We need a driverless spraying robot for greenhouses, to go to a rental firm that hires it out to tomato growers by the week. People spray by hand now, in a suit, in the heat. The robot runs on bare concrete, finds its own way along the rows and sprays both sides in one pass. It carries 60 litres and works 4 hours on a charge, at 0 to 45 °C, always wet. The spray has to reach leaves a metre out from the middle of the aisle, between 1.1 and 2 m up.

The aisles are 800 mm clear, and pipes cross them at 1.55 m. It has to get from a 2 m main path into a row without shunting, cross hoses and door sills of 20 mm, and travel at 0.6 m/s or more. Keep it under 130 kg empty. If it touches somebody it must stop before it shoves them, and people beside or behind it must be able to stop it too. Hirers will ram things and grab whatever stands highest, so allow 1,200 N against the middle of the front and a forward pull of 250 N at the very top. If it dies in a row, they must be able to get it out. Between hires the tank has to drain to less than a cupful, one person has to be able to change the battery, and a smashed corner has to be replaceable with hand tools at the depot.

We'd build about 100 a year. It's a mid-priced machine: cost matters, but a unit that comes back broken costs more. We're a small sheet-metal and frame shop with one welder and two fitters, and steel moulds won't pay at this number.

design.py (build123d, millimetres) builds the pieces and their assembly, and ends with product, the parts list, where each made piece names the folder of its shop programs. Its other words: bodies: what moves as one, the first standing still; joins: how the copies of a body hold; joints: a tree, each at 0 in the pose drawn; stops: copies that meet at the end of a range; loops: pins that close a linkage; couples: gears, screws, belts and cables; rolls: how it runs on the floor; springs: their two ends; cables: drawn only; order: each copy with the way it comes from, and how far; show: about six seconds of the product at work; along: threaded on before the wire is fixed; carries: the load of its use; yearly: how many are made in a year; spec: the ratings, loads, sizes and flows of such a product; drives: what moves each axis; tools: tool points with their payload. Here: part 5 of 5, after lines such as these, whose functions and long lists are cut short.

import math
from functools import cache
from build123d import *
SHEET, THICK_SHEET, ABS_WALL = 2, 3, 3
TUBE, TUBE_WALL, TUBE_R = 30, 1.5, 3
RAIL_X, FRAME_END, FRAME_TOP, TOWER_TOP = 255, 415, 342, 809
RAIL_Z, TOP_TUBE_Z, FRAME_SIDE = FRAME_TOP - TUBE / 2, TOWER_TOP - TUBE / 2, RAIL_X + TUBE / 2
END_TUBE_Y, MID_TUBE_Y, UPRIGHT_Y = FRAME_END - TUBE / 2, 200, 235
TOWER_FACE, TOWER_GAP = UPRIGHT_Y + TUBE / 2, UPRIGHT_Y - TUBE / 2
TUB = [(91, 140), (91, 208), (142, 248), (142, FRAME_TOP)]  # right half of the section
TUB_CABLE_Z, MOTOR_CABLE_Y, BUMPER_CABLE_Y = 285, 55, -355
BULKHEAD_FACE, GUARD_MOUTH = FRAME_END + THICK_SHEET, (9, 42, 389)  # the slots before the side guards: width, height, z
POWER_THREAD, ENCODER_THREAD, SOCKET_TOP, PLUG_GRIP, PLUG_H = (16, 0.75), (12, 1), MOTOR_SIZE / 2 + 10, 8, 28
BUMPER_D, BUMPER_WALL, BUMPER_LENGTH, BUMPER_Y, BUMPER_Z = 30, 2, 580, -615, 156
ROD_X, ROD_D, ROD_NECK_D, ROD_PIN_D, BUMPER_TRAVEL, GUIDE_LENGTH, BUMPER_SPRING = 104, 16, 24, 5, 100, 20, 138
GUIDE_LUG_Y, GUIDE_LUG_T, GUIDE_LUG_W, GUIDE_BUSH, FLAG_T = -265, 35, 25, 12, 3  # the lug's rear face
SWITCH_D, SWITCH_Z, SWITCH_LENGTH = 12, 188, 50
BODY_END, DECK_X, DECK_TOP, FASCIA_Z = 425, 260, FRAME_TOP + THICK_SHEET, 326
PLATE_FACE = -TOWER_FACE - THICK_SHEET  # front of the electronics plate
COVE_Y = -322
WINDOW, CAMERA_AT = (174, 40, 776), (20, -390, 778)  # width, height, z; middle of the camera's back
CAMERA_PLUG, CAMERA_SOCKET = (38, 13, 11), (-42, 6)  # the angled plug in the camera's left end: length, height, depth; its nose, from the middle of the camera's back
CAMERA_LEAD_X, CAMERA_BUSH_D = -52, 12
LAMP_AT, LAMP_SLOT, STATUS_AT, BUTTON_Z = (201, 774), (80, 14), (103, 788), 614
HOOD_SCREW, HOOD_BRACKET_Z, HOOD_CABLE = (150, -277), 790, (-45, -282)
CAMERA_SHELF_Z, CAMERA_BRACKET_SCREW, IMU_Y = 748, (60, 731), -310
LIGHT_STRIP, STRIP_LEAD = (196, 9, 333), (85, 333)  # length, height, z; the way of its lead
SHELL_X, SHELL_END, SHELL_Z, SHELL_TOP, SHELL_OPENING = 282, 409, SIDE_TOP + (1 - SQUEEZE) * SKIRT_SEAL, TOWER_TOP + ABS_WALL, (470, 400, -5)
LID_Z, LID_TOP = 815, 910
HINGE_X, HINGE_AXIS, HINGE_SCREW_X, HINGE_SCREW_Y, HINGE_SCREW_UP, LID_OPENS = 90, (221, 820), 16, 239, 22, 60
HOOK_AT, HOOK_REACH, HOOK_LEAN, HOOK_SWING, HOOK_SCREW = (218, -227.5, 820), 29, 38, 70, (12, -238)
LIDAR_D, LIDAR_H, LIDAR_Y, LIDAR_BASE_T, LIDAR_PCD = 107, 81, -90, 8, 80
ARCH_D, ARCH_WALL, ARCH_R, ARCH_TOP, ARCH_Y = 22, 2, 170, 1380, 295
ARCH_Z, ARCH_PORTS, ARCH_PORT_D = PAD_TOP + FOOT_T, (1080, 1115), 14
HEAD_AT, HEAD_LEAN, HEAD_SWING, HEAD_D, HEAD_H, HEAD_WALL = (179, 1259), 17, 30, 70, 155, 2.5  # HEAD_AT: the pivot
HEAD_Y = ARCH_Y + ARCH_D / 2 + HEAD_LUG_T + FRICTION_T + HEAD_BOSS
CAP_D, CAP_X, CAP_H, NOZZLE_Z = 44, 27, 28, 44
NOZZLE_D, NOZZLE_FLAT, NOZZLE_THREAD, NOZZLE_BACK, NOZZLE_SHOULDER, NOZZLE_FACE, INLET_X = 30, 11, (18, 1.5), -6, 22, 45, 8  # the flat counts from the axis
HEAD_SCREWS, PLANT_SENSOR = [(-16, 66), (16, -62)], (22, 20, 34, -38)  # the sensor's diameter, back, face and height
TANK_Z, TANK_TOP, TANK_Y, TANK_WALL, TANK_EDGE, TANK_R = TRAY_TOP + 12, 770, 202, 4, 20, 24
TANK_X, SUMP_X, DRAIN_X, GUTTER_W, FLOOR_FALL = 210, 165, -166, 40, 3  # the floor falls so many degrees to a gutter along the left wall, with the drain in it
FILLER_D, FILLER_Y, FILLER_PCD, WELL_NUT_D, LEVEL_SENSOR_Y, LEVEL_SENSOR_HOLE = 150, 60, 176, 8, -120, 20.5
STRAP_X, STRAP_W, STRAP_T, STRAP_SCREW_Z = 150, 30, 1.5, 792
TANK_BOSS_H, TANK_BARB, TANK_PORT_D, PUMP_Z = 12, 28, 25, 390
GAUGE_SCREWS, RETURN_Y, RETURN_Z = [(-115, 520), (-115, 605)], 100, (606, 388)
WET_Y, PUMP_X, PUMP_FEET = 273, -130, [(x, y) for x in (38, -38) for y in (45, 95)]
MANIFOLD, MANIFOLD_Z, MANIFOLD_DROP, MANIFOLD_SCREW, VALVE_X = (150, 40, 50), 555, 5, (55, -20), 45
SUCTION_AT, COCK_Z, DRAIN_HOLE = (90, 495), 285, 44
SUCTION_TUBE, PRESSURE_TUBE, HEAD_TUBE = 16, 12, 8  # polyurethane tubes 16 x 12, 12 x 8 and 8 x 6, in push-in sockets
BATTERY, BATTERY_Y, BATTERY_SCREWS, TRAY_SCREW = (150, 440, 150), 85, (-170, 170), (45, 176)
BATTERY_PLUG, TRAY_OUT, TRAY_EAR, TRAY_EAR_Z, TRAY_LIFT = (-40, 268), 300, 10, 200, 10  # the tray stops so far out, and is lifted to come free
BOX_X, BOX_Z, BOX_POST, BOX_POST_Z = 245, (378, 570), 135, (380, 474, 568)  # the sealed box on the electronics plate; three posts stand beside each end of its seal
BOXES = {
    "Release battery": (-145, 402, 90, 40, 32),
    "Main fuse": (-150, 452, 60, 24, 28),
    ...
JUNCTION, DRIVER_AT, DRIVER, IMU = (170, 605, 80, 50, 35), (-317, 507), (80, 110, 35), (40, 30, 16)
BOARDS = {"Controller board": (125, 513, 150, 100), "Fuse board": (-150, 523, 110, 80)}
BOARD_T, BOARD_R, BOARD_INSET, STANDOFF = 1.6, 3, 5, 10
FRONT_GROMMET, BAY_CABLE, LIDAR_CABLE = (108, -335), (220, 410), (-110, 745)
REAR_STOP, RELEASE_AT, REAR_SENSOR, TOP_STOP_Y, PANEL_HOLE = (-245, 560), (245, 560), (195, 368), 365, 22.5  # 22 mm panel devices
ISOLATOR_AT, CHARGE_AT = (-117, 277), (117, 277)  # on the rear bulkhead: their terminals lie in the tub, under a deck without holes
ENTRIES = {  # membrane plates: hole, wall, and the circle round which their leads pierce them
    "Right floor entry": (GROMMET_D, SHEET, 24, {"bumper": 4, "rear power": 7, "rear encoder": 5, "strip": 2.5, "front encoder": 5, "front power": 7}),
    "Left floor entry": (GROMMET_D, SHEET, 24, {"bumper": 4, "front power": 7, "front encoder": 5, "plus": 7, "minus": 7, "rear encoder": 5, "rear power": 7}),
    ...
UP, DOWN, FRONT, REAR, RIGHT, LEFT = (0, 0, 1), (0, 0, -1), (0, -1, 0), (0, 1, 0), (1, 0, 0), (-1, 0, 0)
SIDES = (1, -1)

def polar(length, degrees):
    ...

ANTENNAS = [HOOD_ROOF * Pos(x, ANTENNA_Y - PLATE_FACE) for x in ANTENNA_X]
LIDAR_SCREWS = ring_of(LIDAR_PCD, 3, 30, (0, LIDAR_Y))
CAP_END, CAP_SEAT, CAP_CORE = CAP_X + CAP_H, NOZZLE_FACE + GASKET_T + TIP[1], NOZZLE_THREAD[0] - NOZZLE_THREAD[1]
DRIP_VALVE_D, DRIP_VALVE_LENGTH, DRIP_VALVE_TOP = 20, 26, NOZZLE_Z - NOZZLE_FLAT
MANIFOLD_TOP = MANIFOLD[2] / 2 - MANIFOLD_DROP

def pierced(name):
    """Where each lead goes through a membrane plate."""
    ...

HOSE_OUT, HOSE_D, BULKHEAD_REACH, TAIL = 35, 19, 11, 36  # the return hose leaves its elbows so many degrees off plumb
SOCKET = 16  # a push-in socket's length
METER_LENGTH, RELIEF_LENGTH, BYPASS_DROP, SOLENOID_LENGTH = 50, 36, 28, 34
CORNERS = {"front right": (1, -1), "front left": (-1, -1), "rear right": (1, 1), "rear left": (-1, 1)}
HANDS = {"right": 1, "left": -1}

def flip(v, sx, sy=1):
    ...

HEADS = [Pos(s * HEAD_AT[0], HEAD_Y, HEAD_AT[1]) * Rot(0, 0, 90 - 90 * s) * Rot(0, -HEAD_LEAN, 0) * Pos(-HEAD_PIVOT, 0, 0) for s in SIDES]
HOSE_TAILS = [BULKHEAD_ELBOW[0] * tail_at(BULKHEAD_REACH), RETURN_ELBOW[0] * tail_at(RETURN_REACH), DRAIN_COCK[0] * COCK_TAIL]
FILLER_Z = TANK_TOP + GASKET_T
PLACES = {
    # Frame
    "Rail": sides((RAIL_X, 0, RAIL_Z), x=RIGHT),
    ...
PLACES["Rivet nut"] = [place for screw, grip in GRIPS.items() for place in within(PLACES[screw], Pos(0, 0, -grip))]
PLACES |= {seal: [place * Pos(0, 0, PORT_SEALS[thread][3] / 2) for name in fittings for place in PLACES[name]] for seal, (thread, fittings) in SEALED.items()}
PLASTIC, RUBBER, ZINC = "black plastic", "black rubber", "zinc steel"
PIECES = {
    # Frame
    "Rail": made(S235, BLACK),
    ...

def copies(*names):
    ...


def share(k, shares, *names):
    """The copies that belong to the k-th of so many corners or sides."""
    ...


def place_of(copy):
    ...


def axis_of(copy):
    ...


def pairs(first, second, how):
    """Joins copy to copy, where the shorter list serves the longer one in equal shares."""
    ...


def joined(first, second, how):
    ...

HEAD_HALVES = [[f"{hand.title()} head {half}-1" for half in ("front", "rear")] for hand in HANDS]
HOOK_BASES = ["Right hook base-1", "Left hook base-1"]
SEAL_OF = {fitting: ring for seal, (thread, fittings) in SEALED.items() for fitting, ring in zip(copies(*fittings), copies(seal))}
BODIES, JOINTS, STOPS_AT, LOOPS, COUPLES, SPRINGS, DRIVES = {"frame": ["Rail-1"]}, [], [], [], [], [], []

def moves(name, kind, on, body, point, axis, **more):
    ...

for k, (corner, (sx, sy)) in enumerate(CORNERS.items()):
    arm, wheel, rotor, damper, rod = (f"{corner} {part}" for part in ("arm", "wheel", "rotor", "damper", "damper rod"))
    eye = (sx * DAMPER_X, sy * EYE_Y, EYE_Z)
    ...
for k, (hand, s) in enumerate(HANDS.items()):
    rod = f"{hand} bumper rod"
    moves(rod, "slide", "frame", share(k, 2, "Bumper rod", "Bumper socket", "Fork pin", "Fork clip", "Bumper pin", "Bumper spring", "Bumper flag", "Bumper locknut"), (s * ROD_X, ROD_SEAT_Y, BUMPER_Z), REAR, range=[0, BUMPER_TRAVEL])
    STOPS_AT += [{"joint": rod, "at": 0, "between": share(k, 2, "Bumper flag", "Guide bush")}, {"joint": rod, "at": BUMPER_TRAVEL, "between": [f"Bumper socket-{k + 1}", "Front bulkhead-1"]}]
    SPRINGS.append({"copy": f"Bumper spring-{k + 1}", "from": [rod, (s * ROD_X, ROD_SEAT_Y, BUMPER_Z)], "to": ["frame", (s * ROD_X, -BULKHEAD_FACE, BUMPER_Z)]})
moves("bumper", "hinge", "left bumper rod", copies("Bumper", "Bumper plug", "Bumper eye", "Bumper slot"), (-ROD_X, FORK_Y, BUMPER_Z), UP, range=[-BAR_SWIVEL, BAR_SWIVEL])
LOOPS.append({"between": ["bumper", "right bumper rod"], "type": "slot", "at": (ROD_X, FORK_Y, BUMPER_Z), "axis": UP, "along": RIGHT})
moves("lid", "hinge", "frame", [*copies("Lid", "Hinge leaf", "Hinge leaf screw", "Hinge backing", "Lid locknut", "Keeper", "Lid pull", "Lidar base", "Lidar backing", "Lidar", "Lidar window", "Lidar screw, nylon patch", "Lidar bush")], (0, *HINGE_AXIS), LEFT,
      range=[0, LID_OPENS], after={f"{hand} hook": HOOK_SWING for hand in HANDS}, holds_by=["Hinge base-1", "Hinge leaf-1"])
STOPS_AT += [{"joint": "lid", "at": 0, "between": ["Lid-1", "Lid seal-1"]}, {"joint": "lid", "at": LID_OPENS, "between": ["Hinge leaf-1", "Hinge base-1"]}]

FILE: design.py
for k, (hand, s) in enumerate(HANDS.items()):
    head, hook = f"{hand} head", f"{hand} hook"
    moves(head, "hinge", "frame", HEAD_HALVES[k] + share(k, 2, "Head insert", "Head screw, nylon patch", "Nozzle body", "Anti-drip valve", "Tip gasket", "Spray tip", "Nozzle cap", "Plant sensor") + [SEAL_OF[f"Anti-drip valve-{k + 1}"]],
          (s * HEAD_AT[0], HEAD_Y, HEAD_AT[1]), (0, -s, 0), range=[-HEAD_SWING, HEAD_SWING], holds_by=[f"Friction washer-{k + 1}", HEAD_HALVES[k][0]])
    STOPS_AT += [{"joint": head, "at": end * HEAD_SWING, "between": [HEAD_HALVES[k][0], f"Stop pin-{k + 1}"]} for end in SIDES]
    moves(hook, "hinge", "frame", [f"Hook-{k + 1}"], flip(HOOK_AT, s), (0, s, 0), range=[0, HOOK_SWING], holds_by=[HOOK_BASES[k], f"Hook-{k + 1}"])
    STOPS_AT += [{"joint": hook, "at": 0, "between": share(k, 2, "Hook", "Keeper")}, {"joint": hook, "at": HOOK_SWING, "between": [f"Hook-{k + 1}", HOOK_BASES[k]]}]

MID_TUBES = ["Cross tube-2", "Cross tube-3"]
FRAME_TUBES = copies("Rail", "Cross tube", "Front upright", "Rear upright", "Front top tube", "Rear top tube")


def holder_at(point):
    """The piece that holds a rivet nut: the rear bulkhead, the tub, or the frame tube whose middle line is nearest."""
    if point.Y > FRAME_END:
        return "Rear bulkhead-1"
    if point.Z < TUB[1][1]:
        return "Tub-1"
    lines = {"Rail": REAR, "Front upright": UP, "Rear upright": UP}
    return min(FRAME_TUBES, key=lambda tube: (point - place_of(tube).position).cross(Vector(lines.get(tube.split("-")[0], RIGHT))).length)


JOINS = [
    # MIG fillet welds of frame, arms and arch
    *([tube, rail, "weld"] for tube in copies("Cross tube") for rail in copies("Rail")),
    *joined("Tub", "Cross tube", "weld"), *joined("Pivot doubler", "Tub", "weld"), *joined("Tray catch", "Tub", "weld"),
    *([hanger, tube, "weld"] for hanger in copies("Hanger") for tube in MID_TUBES),
    *pairs(copies("Plain lug"), MID_TUBES, "weld"), *pairs(copies("Tapped lug"), MID_TUBES, "weld"),
    *pairs(copies("Front bulkhead", "Rear bulkhead"), ["Cross tube-1", "Cross tube-4"], "weld"), *pairs(copies("Front bulkhead", "Rear bulkhead"), ["Tub-1"], "weld"),
    *joined("Front upright", "Rail", "weld"), *joined("Rear upright", "Rail", "weld"), *joined("Front top tube", "Front upright", "weld"), *joined("Rear top tube", "Rear upright", "weld"),
    *joined("Arch stub", "Rear top tube", "weld"), *joined("Arch pad", "Arch stub", "weld"), *pairs(copies("Panel boss"), copies("Front upright", "Rear upright"), "weld"),
    *joined("Pivot tube", "Arm plate", "weld"), *joined("Arm lug", "Pivot tube", "weld"), *joined("Guard bar", "Arm plate", "weld"), *joined("Guard cheek", "Guard bar", "weld"),
    *joined("Arch bar", "Arch", "weld"), *joined("Arch foot", "Arch", "weld"), *joined("Head lug", "Arch", "weld"),
    *pairs(copies("Tank stay"), copies("Front upright", "Rear upright"), "weld"), *pairs(copies("Bumper eye", "Bumper slot"), ["Bumper-1"], "weld"),
    *joined("Box wall", "Electronics plate", "weld"), *joined("Box floor", "Electronics plate", "weld"), *joined("Box floor", "Box wall", "weld"),  # unbroken TIG seams
    *joined("Tank boss", "Tank", "weld"), *joined("Drain boss", "Tank", "weld"),  # spin welds
    # Press fits
    *joined("Inner bush", "Pivot tube", "press"), *joined("Outer bush", "Pivot tube", "press"), *joined("Bearing inner ring", "Axle", "press"), *joined("Shaft seal", "Bearing housing", "press"),
    *joined("Guide bush", "Guide lug", "press"), *joined("Bumper pin", "Bumper rod", "press"), *joined("Bumper pin", "Bumper socket", "press"), *joined("Bumper plug", "Bumper", "press"), *joined("Stop pin", "Head lug", "press"),
    # Self-clinching fasteners and rivet nuts
    *joined("Tray nut", "Battery tray", "press"), *joined("Nose stud", "Nose plate", "press"), *joined("Standoff", "Electronics plate", "press"), *joined("Hood bracket nut", "Hood bracket", "press"),
    *joined("Level bracket nut", "Left panel", "press"), *pairs(copies("Rear panel nut"), copies("Right panel", "Left panel") * 2, "press"), *pairs(copies("Corner nut"), ["Sill-1", "Sill-1", "Front cover-1"], "press"),
    *joined("Deck nut", "Rear deck", "press"), *joined("Cradle nut", "Drip tray", "press"), *joined("Driver nut", "Box wall", "press"), *joined("Hatch nut", "Rear panel", "press"), *joined("Unit nut", "Electronics plate", "press"), *joined("Inertial unit nut", "Camera bracket", "press"),
    *pairs(copies("Manifold nut", "Junction nut"), ["Valve plate-1"], "press"),
    *([nut, holder_at(place_of(nut).position), "crimp"] for nut in copies("Rivet nut")),
    # Grommets are pushed in by hand, well nuts are swelled by their screws, and inserts are melted in
    *joined("Tub grommet", "Tub", "press"), *joined("Deck grommet", "Front deck", "press"), *pairs(copies("Back entry", "Lidar entry"), ["Electronics plate-1"], "press"),
    *pairs(copies("Right floor entry", "Left floor entry"), ["Box floor-1"], "press"), *joined("Roof entry", "Box wall", "press"),
    *joined("Lead bush", "Front bulkhead", "press"), *joined("Camera bush", "Camera bracket", "press"), *joined("Lidar bush", "Lidar backing", "press"), *joined("Arch bush", "Arch pad", "press"),
    *joined("Port bush", "Arch", "press"), *joined("Well nut", "Tank", "press"), *pairs(copies("Head insert"), [halves[0] for halves in HEAD_HALVES], "press"),
    # The dip hose grips its barb by its own stretch
    ["Dip hose-1", "Tank boss-3", "press"],

    # Solvent cement and adhesive foam tape
    *joined("Level tube", "Level elbow", "glue"), *joined("Level vent", "Level tube", "glue"), *joined("Light strip", "Front deck", "glue"), *joined("Lid seal", "Shell", "glue"),
    *joined("Hood seal", "Shell", "glue"), *joined("Ledge seal", "Front cover", "glue"), *joined("Box seal", "Box lid", "glue"), *pairs(["Skirt seal-1"], copies("Right panel", "Left panel", "Rear panel"), "glue"),
    *pairs(copies("Tank pad"), copies("Tank stay"), "glue"), *joined("Lid pull", "Lid", "glue"), *joined("Camera seal", "Camera bezel", "glue"),
    *pairs(copies("Lamp body", "Status lamp", "Edge trim", "Camera bezel"), ["Hood-1"], "glue"),
    *joined("Arch label", "Arch", "glue"),
]

# ---- Cables and hoses


def run(d, *path, finish=RUBBER):
    """A cable from corner to corner, bent at 3.5 diameters where there is room. A corner lies on the frame, or is (body, point)."""
    on = [p if isinstance(p[0], str) else ("frame", p) for p in path]
    spots = [Vector(p) for body, p in on]
    legs = [b - a for a, b in zip(spots, spots[1:])]
    wants = [0, *(3.5 * d * math.tan(math.radians(a.get_angle(b)) / 2) for a, b in zip(legs, legs[1:])), 0]
    fits = [min(1, leg.length / (a + b + 1e-9)) for leg, a, b in zip(legs, wants, wants[1:])]
    backs = [want * min(fits[max(k - 1, 0):k + 1]) for k, want in enumerate(wants)]
    way = []
    for k, leg in enumerate(legs):
        ahead = leg.normalized()
        start, end = spots[k] + ahead * backs[k], spots[k + 1] - ahead * backs[k + 1]
        ends = [(on[k][0], start), (on[k + 1][0], end)]
        way += [[body, [round(v, 1) for v in p], [round(v, 3) for v in ahead]] for body, p in (ends if (end - start).length > 2 else ends[k == len(legs) - 1:][:1])]
    return {"d": d, "finish": finish, "through": way}


def socket(name, across, side=1, out=None):
    """A point on the upper (1) or lower (-1) side of a box on the electronics plate."""
    x, z, w, h, depth = BOXES[name]
    return (x + across, PLATE_FACE - (out or depth / 2), z + side * h / 2)


def front_of(name, across=0, up=0):
    """A terminal on the front of a box on the electronics plate."""
    x, z, w, h, depth = BOXES[name]
    return (x + across, PLATE_FACE - depth, z + up)


def via(name, lead, out=0):
    """A point on a lead's way through a membrane plate."""
    return tuple((PLACES[name][0] * Pos(*pierced(name)[lead], out)).position)


def header(name, across, up):
    """A plug on a board, counted from the board's middle."""
    return (BOARDS[name][0] + across, -TOWER_FACE - STANDOFF - BOARD_T - 9, BOARDS[name][1] + up)


def moved(point, x=0, y=0, z=0):
    return (point[0] + x, point[1] + y, point[2] + z)


def onto(plug, y):
    """The last two corners of a lead that comes at a plug or terminal along the robot."""
    return (plug[0], y, plug[2]), plug


def link(d, a, b, y, **more):
    """A lead between two terminals in the sealed box."""
    return run(d, *onto(a, y)[::-1], *onto(b, y), **more)


def to_driver(s, row, k, z=415):
    """The last two corners of a lead that comes up into one of a driver's two rows of sockets."""
    x, y = s * (BOX_X - SHEET - 9 - 17 * row), DRIVER_AT[0] + 15 - 15 * k
    return (x, y, z), (x, y, DRIVER_AT[1] - DRIVER[1] / 2)


def from_tub(s, lead, low, high):
    """Up through the deck and the sealed box's floor."""
    x, y, _ = via("Right floor entry" if s > 0 else "Left floor entry", lead)
    return (x, y, low), (x, y, high)


def in_head(k, point):
    return (f"{list(HANDS)[k]} head", tuple((HEADS[k] * Pos(point)).position))


def motor_leads(k, corner, sx, sy):
    """Power with brake, and encoder: a loop over the pivot, into the tub, along its shoulder and up to the driver."""
    for d, kind, i in ((7, "power", 1), (5, "encoder", -1)):
        plug = tuple((PLACES[f"{kind.title()} plug"][k] * Pos(0, 0, PLUG_H)).position)
        y, lane, z = sy * (MOTOR_CABLE_Y + 3.5 * i), sx * (FRONT_GROMMET[0] + 4.5 * i), TUB_CABLE_Z + 7 * sy
        yield run(d, (f"{corner} arm", plug), (f"{corner} arm", moved(plug, z=20)), (sx * 186, y, 240), (sx * 186, y, TUB_CABLE_Z), (lane, y, TUB_CABLE_Z), (lane, y - 70, z),
                  *from_tub(sx, f"{corner.split()[0]} {kind}", z, 415 + 7 * i), *to_driver(sx, (1 - i) // 2, (1 - sy) // 2, 415 + 7 * i))


def head_lines(k, s):
    """Up the arch's leg, out at its back and into the pod."""
    valve, box = (s * VALVE_X, WET_Y, VALVE_TOP), (JUNCTION[0] + 10 * s, WET_Y, JUNCTION[1] + JUNCTION[3] / 2)
    sensor_back, sensor_z = PLANT_SENSOR[1], PLANT_SENSOR[3]
    for d, start, low, y, port, ends, finish in ((HEAD_TUBE, valve, 700, ARCH_Y - 3, ARCH_PORTS[1], [(-30, -4 * s, -66), (INLET_X, 0, -62), (INLET_X, 0, HEAD_SOCKET)], HOSE),
                                                 (4, box, 670, ARCH_Y + 4.5, ARCH_PORTS[0], [(-27, 5 * s, -58), (-20, 10 * s, sensor_z), (0, 10 * s, sensor_z), (sensor_back, 2 * s, sensor_z)], RUBBER)):
        x, back = s * ARCH_R, ARCH_Y + ARCH_D / 2 - 1
        yield run(d, start, (*start[:2], low), (x, y, low + 40), (x, y, port - (back - y) * 0.6), (x, HEAD_Y + (-4 if d == 8 else 5), port + (HEAD_Y - back) * 0.6), *(in_head(k, p) for p in ends), finish=finish)


def through_bay(lead, front, rear):
    """The two ends of a straight run out of the sealed box and along the tank's sump."""
    x, _, z = via("Back entry", lead)
    return (x, front, z), (x, rear, z)


PANEL_BACK, BULKHEAD_BACK, JUNCTION_FACE = BODY_END - 36, BULKHEAD_FACE - 36, TOWER_FACE + THICK_SHEET + JUNCTION[4]
PLUG_SIDE = (BATTERY_PLUG[0] - 20, BATTERY_Y + BATTERY[1] / 2 + 25, BATTERY_PLUG[1])
LOOP_Y, OVER_PACK = 140, (MID_TUBE_Y + TUBE / 2 + 4, RAIL_Z)  # where the plug's slack ends; y and z of the charge lead along the middle cross tube
MAINS, SIGNAL, HOSE = "#c81e14 rubber", "#6b6f75 rubber", "#d8dce0 rubber"
# The boards' plugs and studs: across and up from their middles
PLUGS = {"supply": (-66, -20), "CAN": (-66, 20), "link": (-50, 42), "hood": (-22, 42), "deck": (-30, -40), "spray": (35, -40), "sensors": (30, 42)}
FUSE_PLUGS = {"plus": (-42, 20), "minus": (-42, -10), "24 V": (44, 22), "12 V": (44, 0), "precharge": (44, -22)}
PLUG = {name: header("Controller board", *spot) for name, spot in PLUGS.items()}
FUSED = {name: header("Fuse board", *spot) for name, spot in FUSE_PLUGS.items()}
VALVE_TOP, HEAD_SOCKET = MANIFOLD_Z + MANIFOLD_TOP + SOLENOID_LENGTH + SOCKET, DRIP_VALVE_TOP - DRIP_VALVE_LENGTH - SOCKET
BYPASS_X = -MANIFOLD[0] / 2 - METER_LENGTH - RELIEF_LENGTH / 2
RELIEF_INLET = BYPASS_X - RELIEF_LENGTH / 2 - SOCKET


def from_hood(lead, plug, *path):
    """A lead from the hood, down through the sealed box's roof to a plug."""
    return run(ENTRIES["Roof entry"][3][lead], *path, via("Roof entry", lead, 42), via("Roof entry", lead, -22), moved(via("Roof entry", lead, -22), y=-50), *onto(plug, PLATE_FACE - 75), finish=SIGNAL)


def on_tail(k, out):
    return tuple((HOSE_TAILS[k] * Pos(0, 0, out)).position)


def to_junction(d, across, up, *path, side=1):
    """The right junction box serves the sprayer, the left one the stop circuit."""
    return run(d, *path, *onto((side * JUNCTION[0] + across, JUNCTION_FACE, JUNCTION[1] + up), JUNCTION_FACE + 50), finish=SIGNAL)


LANYARD = [("lid", (LIDAR_SCREWS[0][0] + 5, LIDAR_SCREWS[0][1], LID_TOP - 7)), ("lid", (120, -20, 885)), ("lid", (STRAP_X, 55, 860)), (STRAP_X, 34, 800), (STRAP_X, -150, 790), (STRAP_X, 5 - TOWER_GAP, STRAP_SCREW_Z)]

# Supply rails
#   48 V, 60 A fuse: battery > isolator > main fuse > contactor > two motor drivers, 2 x 15 A each (four motors draw 44 A rated, 60 A at peak; 10 mm2 leads)
#   48 V, 10 A: main fuse > fuse board > the two converters, and the precharge resistor across the contactor
#   24 V, 10 A: converter > controller board > pump 2.5 A, two valves 0.25 A, lamps 0.4 A, sensors, radio, safety relay, contactor coil and four brakes 1.2 A
#   24 V, 3 A: release battery, kept charged from the rail above > brake release switch > the four brakes, for half an hour
#   12 V, 10 A: converter > computer 2 A > lidar 1 A; camera and inertial unit on its USB
# Drivers and inputs
#   Wheel motors and encoders: the driver of their side, by a power lead and an encoder lead each; drivers on the controller's CAN bus
#   Brakes: two cores of the power leads, which only loop through the drivers' terminals; the safety relay feeds them
#   Pump, valves, level, flow and pressure: the controller, through the right junction box; a lead up the arch reaches the plant sensor in each head
# Stop circuit
#   Stop buttons, bumper switches, radio stop and brake release switch: the safety relay's latching stop
#   It cuts the drivers' torque, the brakes' supply and the spray supply at once, and the contactor a second later, so that the battery takes what the motors give back
#   It closes again only on the start button, and only if the contactor's mirror contact shows it open and both drivers' ready contacts show their capacitors charged
#   The brake release switch opens the circuit and puts the brakes on the release battery: the robot can then be pulled off what it hit, or pushed out with a flat battery
# Reversing guard, which is no part of the latching stop and never bars its reset
#   Each driver has a direction lead to the safety relay: its forward and reverse outputs, worked out from its encoders, and its reverse-enable input
#   The rear sensors count only while one driver signals reverse and the other doesn't signal forward: not at rest, going forward or turning on the spot
#   An echo within 0.5 m then drops the relay's self-resetting output to both reverse-enable inputs. The drivers brake from their reverse limit of 0.3 m/s in 0.1 m,
#   keep their torque, can still drive forward, and tell the controller over CAN. The output comes back by itself once the field has been clear for 2 s, or a driver signals forward
#   Only if a driver still signals reverse 0.5 s after the drop does the latching stop follow
# Spraying
#   Each tip gives 1.5 L/min at 5 bar and 0.7 at 1 bar, as the relief valve is set; smaller tips go down to 0.2. The pump's 4 L/min leave 1 for stirring
#   The heads are pressure nozzles: a spinning disc on their outward axis would throw its mist along the aisle, and not into the rows
# Cables and tubes are tied to the frame every 150 and beside each grommet; the ties aren't drawn
CABLES = [
    # Battery, isolator and charging, all in the tub. The plug's three leads leave it to the left and lie slack in the tub's shoulder, where the plug is laid while the pack slides
    run(7, moved(PLUG_SIDE, y=8, z=8), (-88, PLUG_SIDE[1] + 8, PLUG_SIDE[2] + 8), (-88, LOOP_Y, 302), (-132, LOOP_Y, ISOLATOR_AT[1]), (-132, 260, ISOLATOR_AT[1]), *onto((ISOLATOR_AT[0] - 5, BULKHEAD_BACK, ISOLATOR_AT[1]), 330), finish=MAINS),
    run(7, *onto((ISOLATOR_AT[0] + 5, BULKHEAD_BACK, ISOLATOR_AT[1]), 300)[::-1], (-90, 200, 260), (-90, -250, 260), *from_tub(-1, "plus", 260, BOXES["Main fuse"][1]), *onto(front_of("Main fuse", -18), -335), finish=MAINS),
    run(7, moved(PLUG_SIDE, y=-10, z=-8), moved(PLUG_SIDE, -65, -10, -8), moved(PLUG_SIDE, -65, -110, -8), (-90, LOOP_Y, 270), (-90, -250, 270), *from_tub(-1, "minus", 270, 470), *onto(moved(FUSED["minus"], z=3), -325)),
    run(6, moved(PLUG_SIDE, y=20, z=8), moved(PLUG_SIDE, -40, 20, 8), (PLUG_SIDE[0] - 40, *OVER_PACK), (CHARGE_AT[0], *OVER_PACK), *onto((CHARGE_AT[0], BULKHEAD_BACK, CHARGE_AT[1]), 330)),
    # Sealed box: fuse, contactor, drivers, converters
    link(7, front_of("Main fuse", 18), front_of("Contactor", -14, 14), -350, finish=MAINS),
    *(run(7, *onto(front_of("Contactor", 12 * s, -8), -362)[::-1], (s * 170, -362, 404), *to_driver(s, 0, 3, 404), finish=MAINS) for s in SIDES),
    *(run(7, *onto(moved(FUSED["minus"], 4 * s, 0, -3), -368)[::-1], (s * 150, -368, 412), *to_driver(s, 1, 3, 412)) for s in SIDES),
    link(6, front_of("Main fuse"), FUSED["plus"], -310, finish=MAINS),
    link(5, FUSED["24 V"], front_of("Converter 24 V", -25, 20), -310),
    link(5, FUSED["12 V"], front_of("Converter 12 V", -20, 15), -322),
    link(3, FUSED["precharge"], front_of("Contactor", 14, 14), -330, finish=MAINS),
    link(5, front_of("Converter 24 V", 25, 10), PLUG["supply"], -310),
    *(run(4, *onto(moved(PLUG["CAN"], z=2 * s), -340)[::-1], (s * 175, -335, 432), *to_driver(s, 1, 2, 432), finish=SIGNAL) for s in SIDES),
    *(lead for k, (corner, signs) in enumerate(CORNERS.items()) for lead in motor_leads(k, corner, *signs)),
    # Stop circuit: contactor coil and mirror contact; supply; torque-off, ready contact and brakes of each driver; release battery; inputs
    link(4, front_of("Safety relay", -28, -14), front_of("Contactor", 22, 2), -326, finish=SIGNAL),
    link(4, front_of("Safety relay", -28, 14), moved(PLUG["deck"], 6), -316, finish=SIGNAL),
    *(run(5, *onto(front_of("Safety relay", 8 + 8 * s, -16), -352)[::-1], (s * 195, -352, 398), *to_driver(s, 0, 2, 398), finish=SIGNAL) for s in SIDES),
    *(run(4, *onto(front_of("Safety relay", 14 + 14 * s, 8), -328)[::-1], (s * 200, -328, 436), *to_driver(s, 0, -1, 436), finish=SIGNAL) for s in SIDES),  # direction leads
    link(3, front_of("Release battery", 20), front_of("Safety relay", -14, -14), -315),
    *(run(4, (s * ROD_X, GUIDE_LUG_Y - SWITCH_LENGTH, SWITCH_Z), (s * ROD_X, BUMPER_CABLE_Y, SWITCH_Z), (s * 165, BUMPER_CABLE_Y, 225), (s * 165, BUMPER_CABLE_Y, TUB_CABLE_Z), (s * 120, BUMPER_CABLE_Y, TUB_CABLE_Z),
          *from_tub(s, "bumper", 310, 436), *onto(front_of("Safety relay", 5 + 7 * s, 16), FRONT_GROMMET[1]), finish=SIGNAL) for s in SIDES),
    to_junction(7, 28, 10, front_of("Safety relay", 18, 2), onto(front_of("Safety relay", 18, 2), -340)[0], *through_bay("stops", -340, 338), (212, 338, 665), (28 - JUNCTION[0], 338, 665), side=-1),
    to_junction(4, 8, 10, (0, TOP_STOP_Y, SHELL_TOP - 36), (0, TOP_STOP_Y, 710), (8 - JUNCTION[0], 345, 690), side=-1),
    to_junction(4, -28, 10, *onto((REAR_STOP[0], PANEL_BACK, REAR_STOP[1]), 355)[::-1], side=-1),
    to_junction(5, 28, -12, *onto((RELEASE_AT[0], PANEL_BACK, RELEASE_AT[1]), 365)[::-1], (RELEASE_AT[0], 365, 622), (-110, 365, 622), side=-1),
    to_junction(4, 8, -12, *onto((REAR_SENSOR[0], PANEL_BACK, REAR_SENSOR[1]), 370)[::-1], (REAR_SENSOR[0], 375, 612), (-130, 375, 612), side=-1),
    to_junction(4, -28, -12, *onto((-REAR_SENSOR[0], PANEL_BACK, REAR_SENSOR[1]), 370)[::-1], (-REAR_SENSOR[0], 370, 540), side=-1),
    from_hood("radio stop", front_of("Safety relay", -16, 14), socket("Radio", -18, -1), moved(socket("Radio", -18, -1), z=-14), (40, -270, 640), (-15, -270, 640)),
    from_hood("reset", front_of("Safety relay", -16, 2), *onto((-4, COVE_Y + 36, BUTTON_Z), COVE_Y + 52)[::-1]),
    # Hood and lid
    from_hood("12 V", front_of("Converter 12 V", 20, 15), socket("Computer", 60, 0), moved(socket("Computer", 60, 0), 24)),
    from_hood("link", PLUG["link"], moved(socket("Computer", 60, 0), z=15), moved(socket("Computer", 60, 0), 30, 0, 15)),
    from_hood("radio", moved(PLUG["hood"], 3), socket("Radio", 18, -1), moved(socket("Radio", 18, -1), z=-22), (80, -290, 625), (30, -290, 650), (-30, -290, 650)),
    *(from_hood(f"{hand} lamp", moved(PLUG["hood"], 2 * s), (s * LAMP_AT[0], 12 - BODY_END, LAMP_AT[1]), (s * LAMP_AT[0], -370, LAMP_AT[1]), (s * 110, -350, 715), (HOOD_CABLE[0], -305, 685)) for hand, s in HANDS.items()),
    from_hood("status", moved(PLUG["hood"], -3), (STATUS_AT[0], 12 - BODY_END, STATUS_AT[1]), (STATUS_AT[0], -370, STATUS_AT[1]), (STATUS_AT[0], -340, 720), (-40, -305, 675)),
    from_hood("start", PLUG["hood"], *onto((4, COVE_Y + 36, BUTTON_Z), COVE_Y + 58)[::-1]),
    run(2.5, (STRIP_LEAD[0], -BODY_END, STRIP_LEAD[1]), (STRIP_LEAD[0], -368, STRIP_LEAD[1]), *from_tub(1, "strip", 322, 500), *onto(moved(PLUG["hood"], -8), PLATE_FACE - 60), finish=SIGNAL),
    run(4, (CAMERA_LEAD_X, CAMERA_AT[1] - CAMERA_SOCKET[1], CAMERA_AT[2]), (CAMERA_LEAD_X, -355, CAMERA_AT[2]), (-165, -335, 760), moved(socket("Computer", -25), z=30), socket("Computer", -25)),
    run(3, (-10, IMU_Y + IMU[1] / 2, CAMERA_SHELF_Z + 10), (-10, IMU_Y + 32, CAMERA_SHELF_Z + 10), (-125, IMU_Y + 32, CAMERA_SHELF_Z + 10), socket("Computer", 15, out=25)),
    *(run(2.5, tuple((a * Pos(0, 0, -10)).position), tuple((a * Pos(0, 0, -30)).position), (end[0], -325, 775), moved(end, z=25), end)
      for a, end in zip(ANTENNAS, (socket("Computer", -45), socket("Computer", -35), socket("Radio", 18)))),
    # The lidar's lead hangs in a drip loop before it goes through the plate
    run(6, ("lid", (0, LIDAR_Y, LID_TOP + LIDAR_BASE_T)), ("lid", (0, LIDAR_Y, 880)), ("lid", (LIDAR_CABLE[0], 0, 885)), ("lid", (LIDAR_CABLE[0], 150, 870)), (LIDAR_CABLE[0], 185, 830), (LIDAR_CABLE[0], 150, 782),
        (LIDAR_CABLE[0], -100, 782), (-60, -165, 778), (-60, -214, 776), (-60, -218, 690), (LIDAR_CABLE[0], -218, 690), via("Lidar entry", "lidar", -35), via("Lidar entry", "lidar", 30), socket("Computer", 30, out=30)),
    # The lid's steel lanyard, from under a lidar screw to a strap screw, is taut just before the hinges' stop
    run(2, *LANYARD, finish="stainless steel"),
    # Spray electrics
    to_junction(9, 28, -12, *onto(PLUG["spray"], -325)[::-1], *through_bay("spray", -325, 338)),
    to_junction(5, 28, 10, *onto(PLUG["sensors"], -312)[::-1], (180, -312, 430), *through_bay("sensors", -312, 325), (215, 345, 560)),
    to_junction(5, 12, -12, (PUMP_X, WET_Y + 115, PUMP_Z + 29), (PUMP_X, WET_Y + 115, 450), (-210, 385, 470), (-210, 385, 635), (150, 385, 635)),
    *(to_junction(4, -12 + 6 * s, -12, (s * VALVE_X, WET_Y + 50, MANIFOLD_Z + MANIFOLD_TOP + 18), (s * VALVE_X, WET_Y + 74, MANIFOLD_Z + MANIFOLD_TOP + 18)) for s in SIDES),
    to_junction(4, -28, 10, (MANIFOLD[0] / 2 + 57, WET_Y, MANIFOLD_Z), (155, WET_Y, MANIFOLD_Z), (155, 338, MANIFOLD_Z)),
    to_junction(4, -10, 10, (-MANIFOLD[0] / 2 - 25, WET_Y + 24, MANIFOLD_Z), (-MANIFOLD[0] / 2 - 25, 352, MANIFOLD_Z), (0, 352, 625)),
    to_junction(4, 10, 10, (0, LEVEL_SENSOR_Y, FILLER_Z + 18), (0, LEVEL_SENSOR_Y, 807), (112, -90, 790), (112, 178, 780), (112, 225, 760), (112, 330, 740)),
    *(line for k, s in enumerate(SIDES) for line in head_lines(k, s)),
    # Liquid: dip hose > strainer > pump > relief valve > flow meter > manifold > valves > heads; relief valve > return loop > check valve > down into the tank, which it stirs
    run(SUCTION_TUBE, (SUCTION_AT[0] - 42, WET_Y, SUCTION_AT[1]), (5, WET_Y, SUCTION_AT[1]), (-35, WET_Y, PUMP_Z), (PUMP_X + 52, WET_Y, PUMP_Z), finish=HOSE),
    run(PRESSURE_TUBE, (PUMP_X - 52, WET_Y, PUMP_Z), (-240, WET_Y, PUMP_Z), (-240, WET_Y, MANIFOLD_Z), (RELIEF_INLET, WET_Y, MANIFOLD_Z), finish=HOSE),
    run(PRESSURE_TUBE, (BYPASS_X, WET_Y, MANIFOLD_Z - BYPASS_DROP), (BYPASS_X, WET_Y, 455), (-85, 235, 420), (198, 235, 420), (198, RETURN_Y, RETURN_Z[1]), (FRAME_SIDE - 24, RETURN_Y, RETURN_Z[1]), finish=HOSE),
    run(HOSE_D, on_tail(0, 16), on_tail(0, 54), (343, RETURN_Y, 500), on_tail(1, 54), on_tail(1, 16)),
    run(18, (TANK_X - TANK_BARB, RETURN_Y, RETURN_Z[0]), (110, RETURN_Y, RETURN_Z[0]), (110, RETURN_Y, 400), finish=HOSE),
    # Drain: gutter > cock > a hose that hangs between the left wheels, over a pan or the wash bay's sump. It falls all the way
    run(HOSE_D, on_tail(2, 16), on_tail(2, 96), moved(on_tail(2, 96), z=-85)),
]

# ---- Order of assembly


def put(what, way=None, travel=40, *more):
    """One step: from a way and so far, or by several moves."""
    return [{"put": what, **({"path": [way, travel, *more]} if isinstance(travel, tuple) else {"from": way, "travel": travel} if way else {})}]


def fit(what, travel=30, way=1):
    """Steps for copies that come along their own z (or against it): one step for each direction."""
    axes = {}
    for copy in what:
        axes.setdefault(axis_of(copy), []).append(copy)
    return [step for axis, alike in axes.items() for step in put(alike, [way * v for v in axis], travel)]


def each(*names, travel=30, way=1):
    return [step for name in names for step in fit(copies(name), travel, way)]


def aside(name, steps, way, travel, *more):
    """Built on the bench, then brought in as one."""
    return [{"group": name, "steps": steps}, *put([f"@{name}"], way, travel, *more)]


def screwed_in(fittings, travel=30, sold_with=()):
    """Each fitting gets its O-ring on the bench."""
    return [step for copy in fittings for step in aside(f"sealed {copy.lower().replace('-', ' ')}", [*put([copy, *sold_with]), *fit([SEAL_OF[copy]], 15, -1)], axis_of(copy), travel)]


def wheel_module(k, corner, sx, sy):
    out, back, inboard = (sx, 0, 0), (-sx, 0, 0), (0, -sy, 0)
    own = lambda *names: share(k, 4, *names)
    rings = list(zip(own("Bearing inner ring"), own("Bearing outer ring")))
    gearmotor = [*put(own("Reducer case", "Reducer gear", "Reducer pinion")), *put(own("Motor stator", "Motor rotor", "Motor brake", "Motor encoder"), inboard), *fit(own("Motor screw, thread lock"), 185)]
    spindle = [*put(own("Bearing housing")), *put(rings[0], out, 60), *put(own("Inner spacer", "Outer spacer"), out, 50), *put(rings[1], out), *put(own("Circlip"), out), *put(own("Axle"), back, 125),
               *put(own("Hub spacer"), out, 70), *put(own("Hub key"), (0, 0, 5), (sx * 65, 0, 0)), *put(own("Shaft seal"), out, 70), *put(own("Drive key"), UP, 60)]
    strut = [*put(own("Damper body", "Damper rod", "Bump stop")), *put(own("Coil spring"), DOWN, 145), *put(own("Spring collar"), DOWN, 65)]
    module = [*put(own("Arm plate")), *put(own("Pivot tube"), back, 30), *put(own("Arm lug"), back, 70), *put(own("Guard bar"), back), *put(own("Guard cheek"), back), *fit(own("Inner bush", "Outer bush")),
              *aside(f"{corner} gearmotor", gearmotor, back, 100), *aside(f"{corner} spindle", spindle, out, 75), *fit(own("Housing screw, thread lock"), 40),
              *put(own("Hub"), out, 65), *put(own("Hub washer"), out), *put(own("Hub locknut"), out),
              *aside(f"{corner} strut", strut, UP, 70), *put(own("Eye sleeve")[:1], back, 40), *fit(own("Lower eye bolt, thread lock"), 45), *fit(own("Power plug", "Encoder plug"), 15)]
    return [*aside(f"{corner} module", module, DOWN, 240), *put(own("Pivot screw, thread lock"), out, 125),
            *put(own("Eye sleeve")[1:], out, 40), *fit(own("Upper eye bolt, thread lock"), 45)]


def bumper_rod(k, hand):
    own = lambda *names: share(k, 2, *names)
    return aside(f"{hand} plunger", [*put(own("Bumper socket")), *fit(own("Bumper rod"), 40), *fit(own("Bumper pin")), *fit(own("Bumper spring"), 320)], FRONT, 180)


def spray_head(k, hand):
    own = lambda *names: share(k, 2, *names)
    feed = [*put(own("Nozzle body")), *screwed_in(own("Anti-drip valve"), 15)]
    steps = [*put(HEAD_HALVES[k][:1]), *put(own("Head insert"), REAR, 15), *put(own("Plant sensor"), REAR), *aside(f"{hand} feed", feed, REAR, 30),
             *put(HEAD_HALVES[k][1:], REAR), *put(own("Head screw, nylon patch"), REAR, 50), *(step for part in ("Tip gasket", "Spray tip", "Nozzle cap") for step in fit(own(part), 40))]
    return [*put(own("Friction washer"), REAR), *aside(f"{hand} spray head", steps, REAR, 40), *put(own("Star knob"), REAR, 90)]


FRAME_STEPS = [
    *put(["Rail-1"]), *put(copies("Cross tube"), LEFT), *put(["Rail-2"], LEFT), *put(copies("Tapped lug"), DOWN), *put(copies("Plain lug"), DOWN), *put(["Tub-1"], DOWN), *put(["Tray catch-1"], UP),
    *each("Pivot doubler"), *put(copies("Hanger"), DOWN), *put(["Front bulkhead-1"], FRONT), *put(["Rear bulkhead-1"], REAR),
    *put(copies("Front upright", "Rear upright"), UP), *put(copies("Tank stay"), UP), *put(copies("Front top tube", "Rear top tube"), UP), *put(copies("Arch stub"), REAR), *put(copies("Arch pad"), UP), *each("Panel boss", "Tub grommet"),
    *each("Rivet nut", travel=15), *each("Lead bush", "Arch bush", travel=45, way=-1), *each("Tank pad"), *each("Isolator", "Charge socket", travel=45), *fit(copies("Panel nut")[4:6], 40),
]
BUMPER_STEPS = [
    *aside("nose", [*put(["Nose plate-1"]), *each("Nose stud", way=-1)], FRONT, 15), *put(copies("Nose locknut"), (0, 45, 0), (0, 0, 150)),
    *put(copies("Bumper guide"), DOWN, 120), *each("Guide screw, thread lock"),
    *(step for k, (hand, s) in enumerate(HANDS.items()) for step in aside(f"{hand} bearing block", [*put(share(k, 2, "Guide lug")), *fit(share(k, 2, "Guide bush"))], (s, 0, 0), 40)),
    *each("Guide lug screw, thread lock", "Bumper switch", travel=40), *each("Switch nut", travel=45),
    *(step for k, hand in enumerate(HANDS) for step in bumper_rod(k, hand)), *each("Bumper flag", "Bumper locknut", travel=25),
    *aside("bumper bar", [*put(["Bumper-1"]), *put(copies("Bumper eye", "Bumper slot"), REAR), *each("Bumper plug")], FRONT, 40), *each("Fork pin"), *put(copies("Fork clip"), LEFT, 15),
]
DECK_STEPS = [
    *aside("front floor", [*put(["Front deck-1"]), *each("Deck grommet"), *put(["Light strip-1"], FRONT)], (0, 0, 10), (0, -220, 0)),
    *aside("rear floor", [*put(["Rear deck-1"]), *each("Deck nut", travel=10)], (0, 0, 10), (0, 220, 0)),
    *each("Deck screw, thread lock", "Pump", "Pump screw, thread lock"),
    *aside("tank bed", [*put(["Drip tray-1"]), *each("Cradle nut", travel=10), *each("Tank cradle", "Cradle screw, nylon patch")], (0, 0, 8), (560, 0, 0)), *each("Drip tray screw, thread lock"),
]
TANK_STEPS = [
    *aside("fitted tank", [*put(["Tank-1"]), *each("Tank boss", "Drain boss", travel=40), *put(["Dip hose-1"], (0, -105, 0), (-31, 0, 282), (256, 20, 140)),
                           *each("Sensor gasket", "Level sensor", "Well nut", "Filler gasket"), *put(["Level sensor nut-1"], (0, 0, -20), (0, FILLER_Y - LEVEL_SENSOR_Y, 0), (0, 0, 60)),
                           *put(copies("Filler ring", "Filler cap"), UP, 130), *each("Filler screw")], UP, 480),
    *put(copies("Tank strap"), UP, 50), *each("Strap screw, thread lock", travel=15),
    *screwed_in(copies("Strainer", "Drain cock", "Check valve")),
    *aside("valve block", [*put(["Valve plate-1"]), *each("Manifold nut", "Junction nut", travel=10), *each("Junction box"), *each("Junction screw, thread lock"),
                           *aside("valves", [*put(["Manifold-1"]), *screwed_in(copies("Flow meter", "Relief valve", "Solenoid valve", "Pressure sensor"))], REAR, 40), *each("Manifold screw, thread lock", travel=50)], REAR, 40),
    *each("Valve plate screw, thread lock"),
]
CAMERA_STEPS = [*put(["Camera bracket-1"]), *each("Inertial unit nut", travel=10), *each("Camera bush"), *put(copies("Depth camera", "Camera glass", "Camera plug"), FRONT), *each("Camera screw, thread lock", "Inertial unit", "Inertial unit screw, thread lock")]
ELECTRONICS_STEPS = [
    *aside("electronics", [*put(["Electronics plate-1"]), *put(["Box floor-1"], FRONT), *put(["Box wall-1"], UP), *each("Standoff", way=-1), *each("Unit nut", "Driver nut", *ENTRIES, "Box vent"), *put(["Box vent nut-1"], (0, 0, 15), (0, -80, 0)),
                           *each("Motor driver"), *(step for k, s in enumerate(SIDES) for step in put(share(k, 2, "Driver screw, thread lock"), (-45 * s, 0, 0), (0, -160, 0))),
                           *each(*BOXES, "Unit screw, thread lock", *BOARDS, "Board screw, thread lock", travel=130),
                           *aside("camera", CAMERA_STEPS, FRONT, 30), *each("Camera bracket screw, thread lock")], (0, -10, 0), (0, 0, 480)), *each("Box post, thread lock"),
    *aside("box cover", [*put(["Box lid-1"]), *put(["Box seal-1"], REAR, 45)], FRONT, 45), *each("Box screw, nylon patch"),
    *(step for k, hand in enumerate(HANDS) for step in aside(f"{hand} hood stay", [*put(share(k, 2, "Hood bracket")), *fit(share(k, 2, "Hood bracket nut"), 10)], FRONT, 30)), *each("Hood bracket screw, thread lock"),
]
HOOD_STEPS = [*put(["Hood-1"]), *put(["Camera bezel-1"], REAR, 180), *put(["Camera seal-1"], REAR, 150), *(step for k in range(2) for step in put(share(k, 2, "Lamp body", "Lamp lens"), FRONT)), *each("Status lamp", "Antenna", "Antenna nut", travel=20),
              *each("Start button", travel=45), *fit(["Panel nut-8"], 40), *put(copies("Edge trim"), FRONT, 10)]
REAR_PANEL_STEPS = [*put(["Rear panel-1"]), *each("Hatch nut", travel=10), *fit(["Stop button-1", *copies("Brake release switch", "Rear sensor")], 45), *fit(copies("Panel nut")[:4], 40)]
COVER_STEPS = [
    *put(["Right guard-1"], RIGHT), *put(["Left guard-1"], LEFT), *each("Guard screw, thread lock"), *fit(["Bulkhead elbow-1"], 45), *fit(["Bulkhead nut-1"]),
    *aside("right side", [*put(["Right panel-1"]), *fit(copies("Rear panel nut")[::2], 10)], RIGHT, 60),
    *aside("left side", [*put(["Left panel-1"]), *fit(copies("Rear panel nut")[1::2] + copies("Level bracket nut"), 10)], LEFT, 60), *each("Side panel screw, thread lock"),
    *aside("back", REAR_PANEL_STEPS, REAR, 50), *each("Rear panel screw, thread lock"), *put(["Hatch-1"], REAR), *each("Hatch screw, nylon patch"), *put(["Skirt seal-1"], UP, 200),
    *aside("white shell", [*put(["Shell-1"]), *put(copies("Lid seal", "Hood seal"), UP), *fit(["Stop button-2"], 45), *fit(["Panel nut-7"], 40)], UP, 200),
    *screwed_in(["Return elbow-1"], 100), *screwed_in(["Level elbow-1"], 100, ["Lower gauge nut-1"]), *each("Hose clip", travel=20), *put(["Level bracket-1"], LEFT), *fit(copies("Level bracket screw, thread lock")[:2]), *each("Level tube", travel=40), *put(copies("Level vent", "Upper gauge nut"), UP), *fit(["Level bracket screw, thread lock-3"], 15),
    *aside("white hood", HOOD_STEPS, FRONT, 180), *each("Hood screw, nylon patch"),
    *aside("red sill", [*put(["Sill-1"]), *fit(copies("Corner nut")[:4], 10)], FRONT, 50), *put(copies("Sill screw, thread lock"), (0, 0, 110), (0, -80, 0)),
    *aside("red front", [*put(["Front cover-1"]), *put(["Ledge seal-1"], UP), *fit(copies("Corner nut")[4:], 10)], FRONT, 180), *each("Tab screw, nylon patch"), *put(copies("Corner plate"), FRONT), *each("Corner bolt, thread lock"),
]
LID_STEPS = [
    *aside("top", [*put(["Lid-1"]), *put(["Lidar base-1"], UP), *put(copies("Lidar", "Lidar window"), UP), *put(["Lidar backing-1"], DOWN, 100), *each("Lidar bush", travel=100, way=-1), *each("Lidar screw, nylon patch", "Keeper", "Lid pull"),
                   *(step for k in range(2) for step in put(share(k, 2, "Hinge base", "Hinge leaf"), REAR)), *put(["Hinge backing-1"], FRONT), *each("Hinge leaf screw", "Lid locknut")], UP, 40), *each("Hinge base screw, nylon patch"),
    *(step for k in range(2) for step in put([HOOK_BASES[k], f"Hook-{k + 1}"], (SIDES[k] * polar(1, HOOK_LEAN)[0], 0, polar(1, HOOK_LEAN)[1]), 40)), *each("Hook base screw, nylon patch"),
]
ARCH_STEPS = [
    *aside("welded arch", [*put(["Arch-1"]), *put(["Arch bar-1"], DOWN, 150), *put(copies("Arch foot"), DOWN), *put(copies("Head lug"), REAR), *each("Stop pin"), *each("Port bush", way=-1), *each("Arch label")], UP, 40), *each("Arch screw, thread lock"),
    *(step for k, hand in enumerate(HANDS) for step in spray_head(k, hand)),
]
LAST_STEPS = [
    *aside("battery pack", [*put(["Battery tray-1"]), *each("Tray nut", travel=10), *put(["Battery-1"], UP, 70), *each("Battery screw, thread lock")], (0, TRAY_OUT - 5, 0), (0, 0, TRAY_LIFT), (0, 310, 0)), *put(["Battery door-1"], REAR), *each("Door screw, thread lock", "Tray screw, thread lock"),
    *(step for k, (sx, sy) in enumerate(CORNERS.values()) for step in put(share(k, 4, "Rim", "Tyre"), (sx, 0, 0), 100)), *each("Wheel bolt, thread lock"),
]


ARMS, BOTH_HEADS = [f"{corner} arm" for corner in CORNERS], [f"{hand} head" for hand in HANDS]

SHOW = [
    {"move": {"right bumper rod": BUMPER_TRAVEL, "left bumper rod": 0}, "seconds": 0.3},
    {"move": {"right bumper rod": 0, "left bumper rod": BUMPER_TRAVEL}, "seconds": 0.4},
    {"move": {"right bumper rod": 0, "left bumper rod": 0, **dict.fromkeys(BOTH_HEADS, -HEAD_SWING)}, "seconds": 0.5},
    {"move": dict.fromkeys(BOTH_HEADS, 10), "seconds": 0.5},
    {"move": {"roll": 300}, "light": True, "seconds": 1, "steady": True},
    {"move": {"roll": 450, **dict.fromkeys(ARMS[:2], 7)}, "seconds": 0.5, "steady": True},
    {"move": {"roll": 600, **dict.fromkeys(ARMS[:2], 0)}, "seconds": 0.5, "steady": True},
    {"move": {"roll": 1000, **dict.fromkeys(ARMS[2:], 7)}, "seconds": 1, "steady": True},
    {"move": {"roll": 1150, **dict.fromkeys(ARMS[2:], 0)}, "seconds": 0.5, "steady": True},
    {"move": {f"{hand} hook": HOOK_SWING for hand in HANDS}, "seconds": 0.4},
    {"move": {"lid": LID_OPENS}, "seconds": 1},
]

product = {
    "name": "Greenhouse spraying robot",
    "yearly": 100,
    "pieces": {name: piece if "bought" in piece else {"folder": name.lower().replace(" ", "_"), **piece} for name, piece in PIECES.items()},
    "bodies": BODIES,
    "joins": JOINS,
    "joints": JOINTS,
    "stops": STOPS_AT,
    "loops": LOOPS,
    "couples": COUPLES,
    "springs": SPRINGS,
    "drives": DRIVES,
    "tools": [{"on": "Tank-1", "at": (0, 0, (TANK_Z + TANK_TOP) / 2), "payload_kg": 60}],
    "rolls": {"along": FRONT, "wheels": [[f"{corner} wheel", f"Tyre-{k + 1}"] for k, corner in enumerate(CORNERS)]},
    "carries": [{"on": ["Tank-1"], "newtons": 600}],
    "cables": CABLES,
    "order": [*FRAME_STEPS, *BUMPER_STEPS, *(step for k, (corner, signs) in enumerate(CORNERS.items()) for step in wheel_module(k, corner, *signs)), *DECK_STEPS,
              *TANK_STEPS, *ELECTRONICS_STEPS, *COVER_STEPS, *LID_STEPS, *ARCH_STEPS, *LAST_STEPS],
    "show": SHOW,
    "spec": {"size": [680, 1086, ARCH_TOP], "grams": 100000, "volts": 48, "watts": 300, "run_hours": 4, "use": "vehicle, wet", "celsius": [0, 45],
             "loads": [{"on": "Arch-1", "newtons": 250, "way": FRONT, "at": (0, ARCH_Y, ARCH_TOP)}, {"on": "Bumper-1", "newtons": 1200, "way": REAR, "at": (0, BUMPER_Y, BUMPER_Z)}, {"in": "Manifold-1", "bar": 5}],
             "flows": [{"of": "water", "bar": 0.05, "in": (SUCTION_AT[0], TANK_Y - TANK_BARB + 2, SUCTION_AT[1]), "out": (SUCTION_AT[0] - 40, WET_Y, SUCTION_AT[1]), "bore": 8},
                       {"of": "water", "bar": 0.05, "in": (DRAIN_X, 0, TANK_Z + 2), "out": on_tail(2, TAIL - 2), "bore": 8},
                       {"of": "water", "bar": 5, "in": (RELIEF_INLET + 4, WET_Y, MANIFOLD_Z), "out": (VALVE_X, WET_Y, VALVE_TOP - 4), "bore": 5},
                       {"of": "water", "bar": 5, "in": in_head(0, (INLET_X, 0, HEAD_SOCKET + 4))[1], "out": in_head(0, (CAP_END - 1, 0, NOZZLE_Z))[1], "bore": 1.2}]},
}
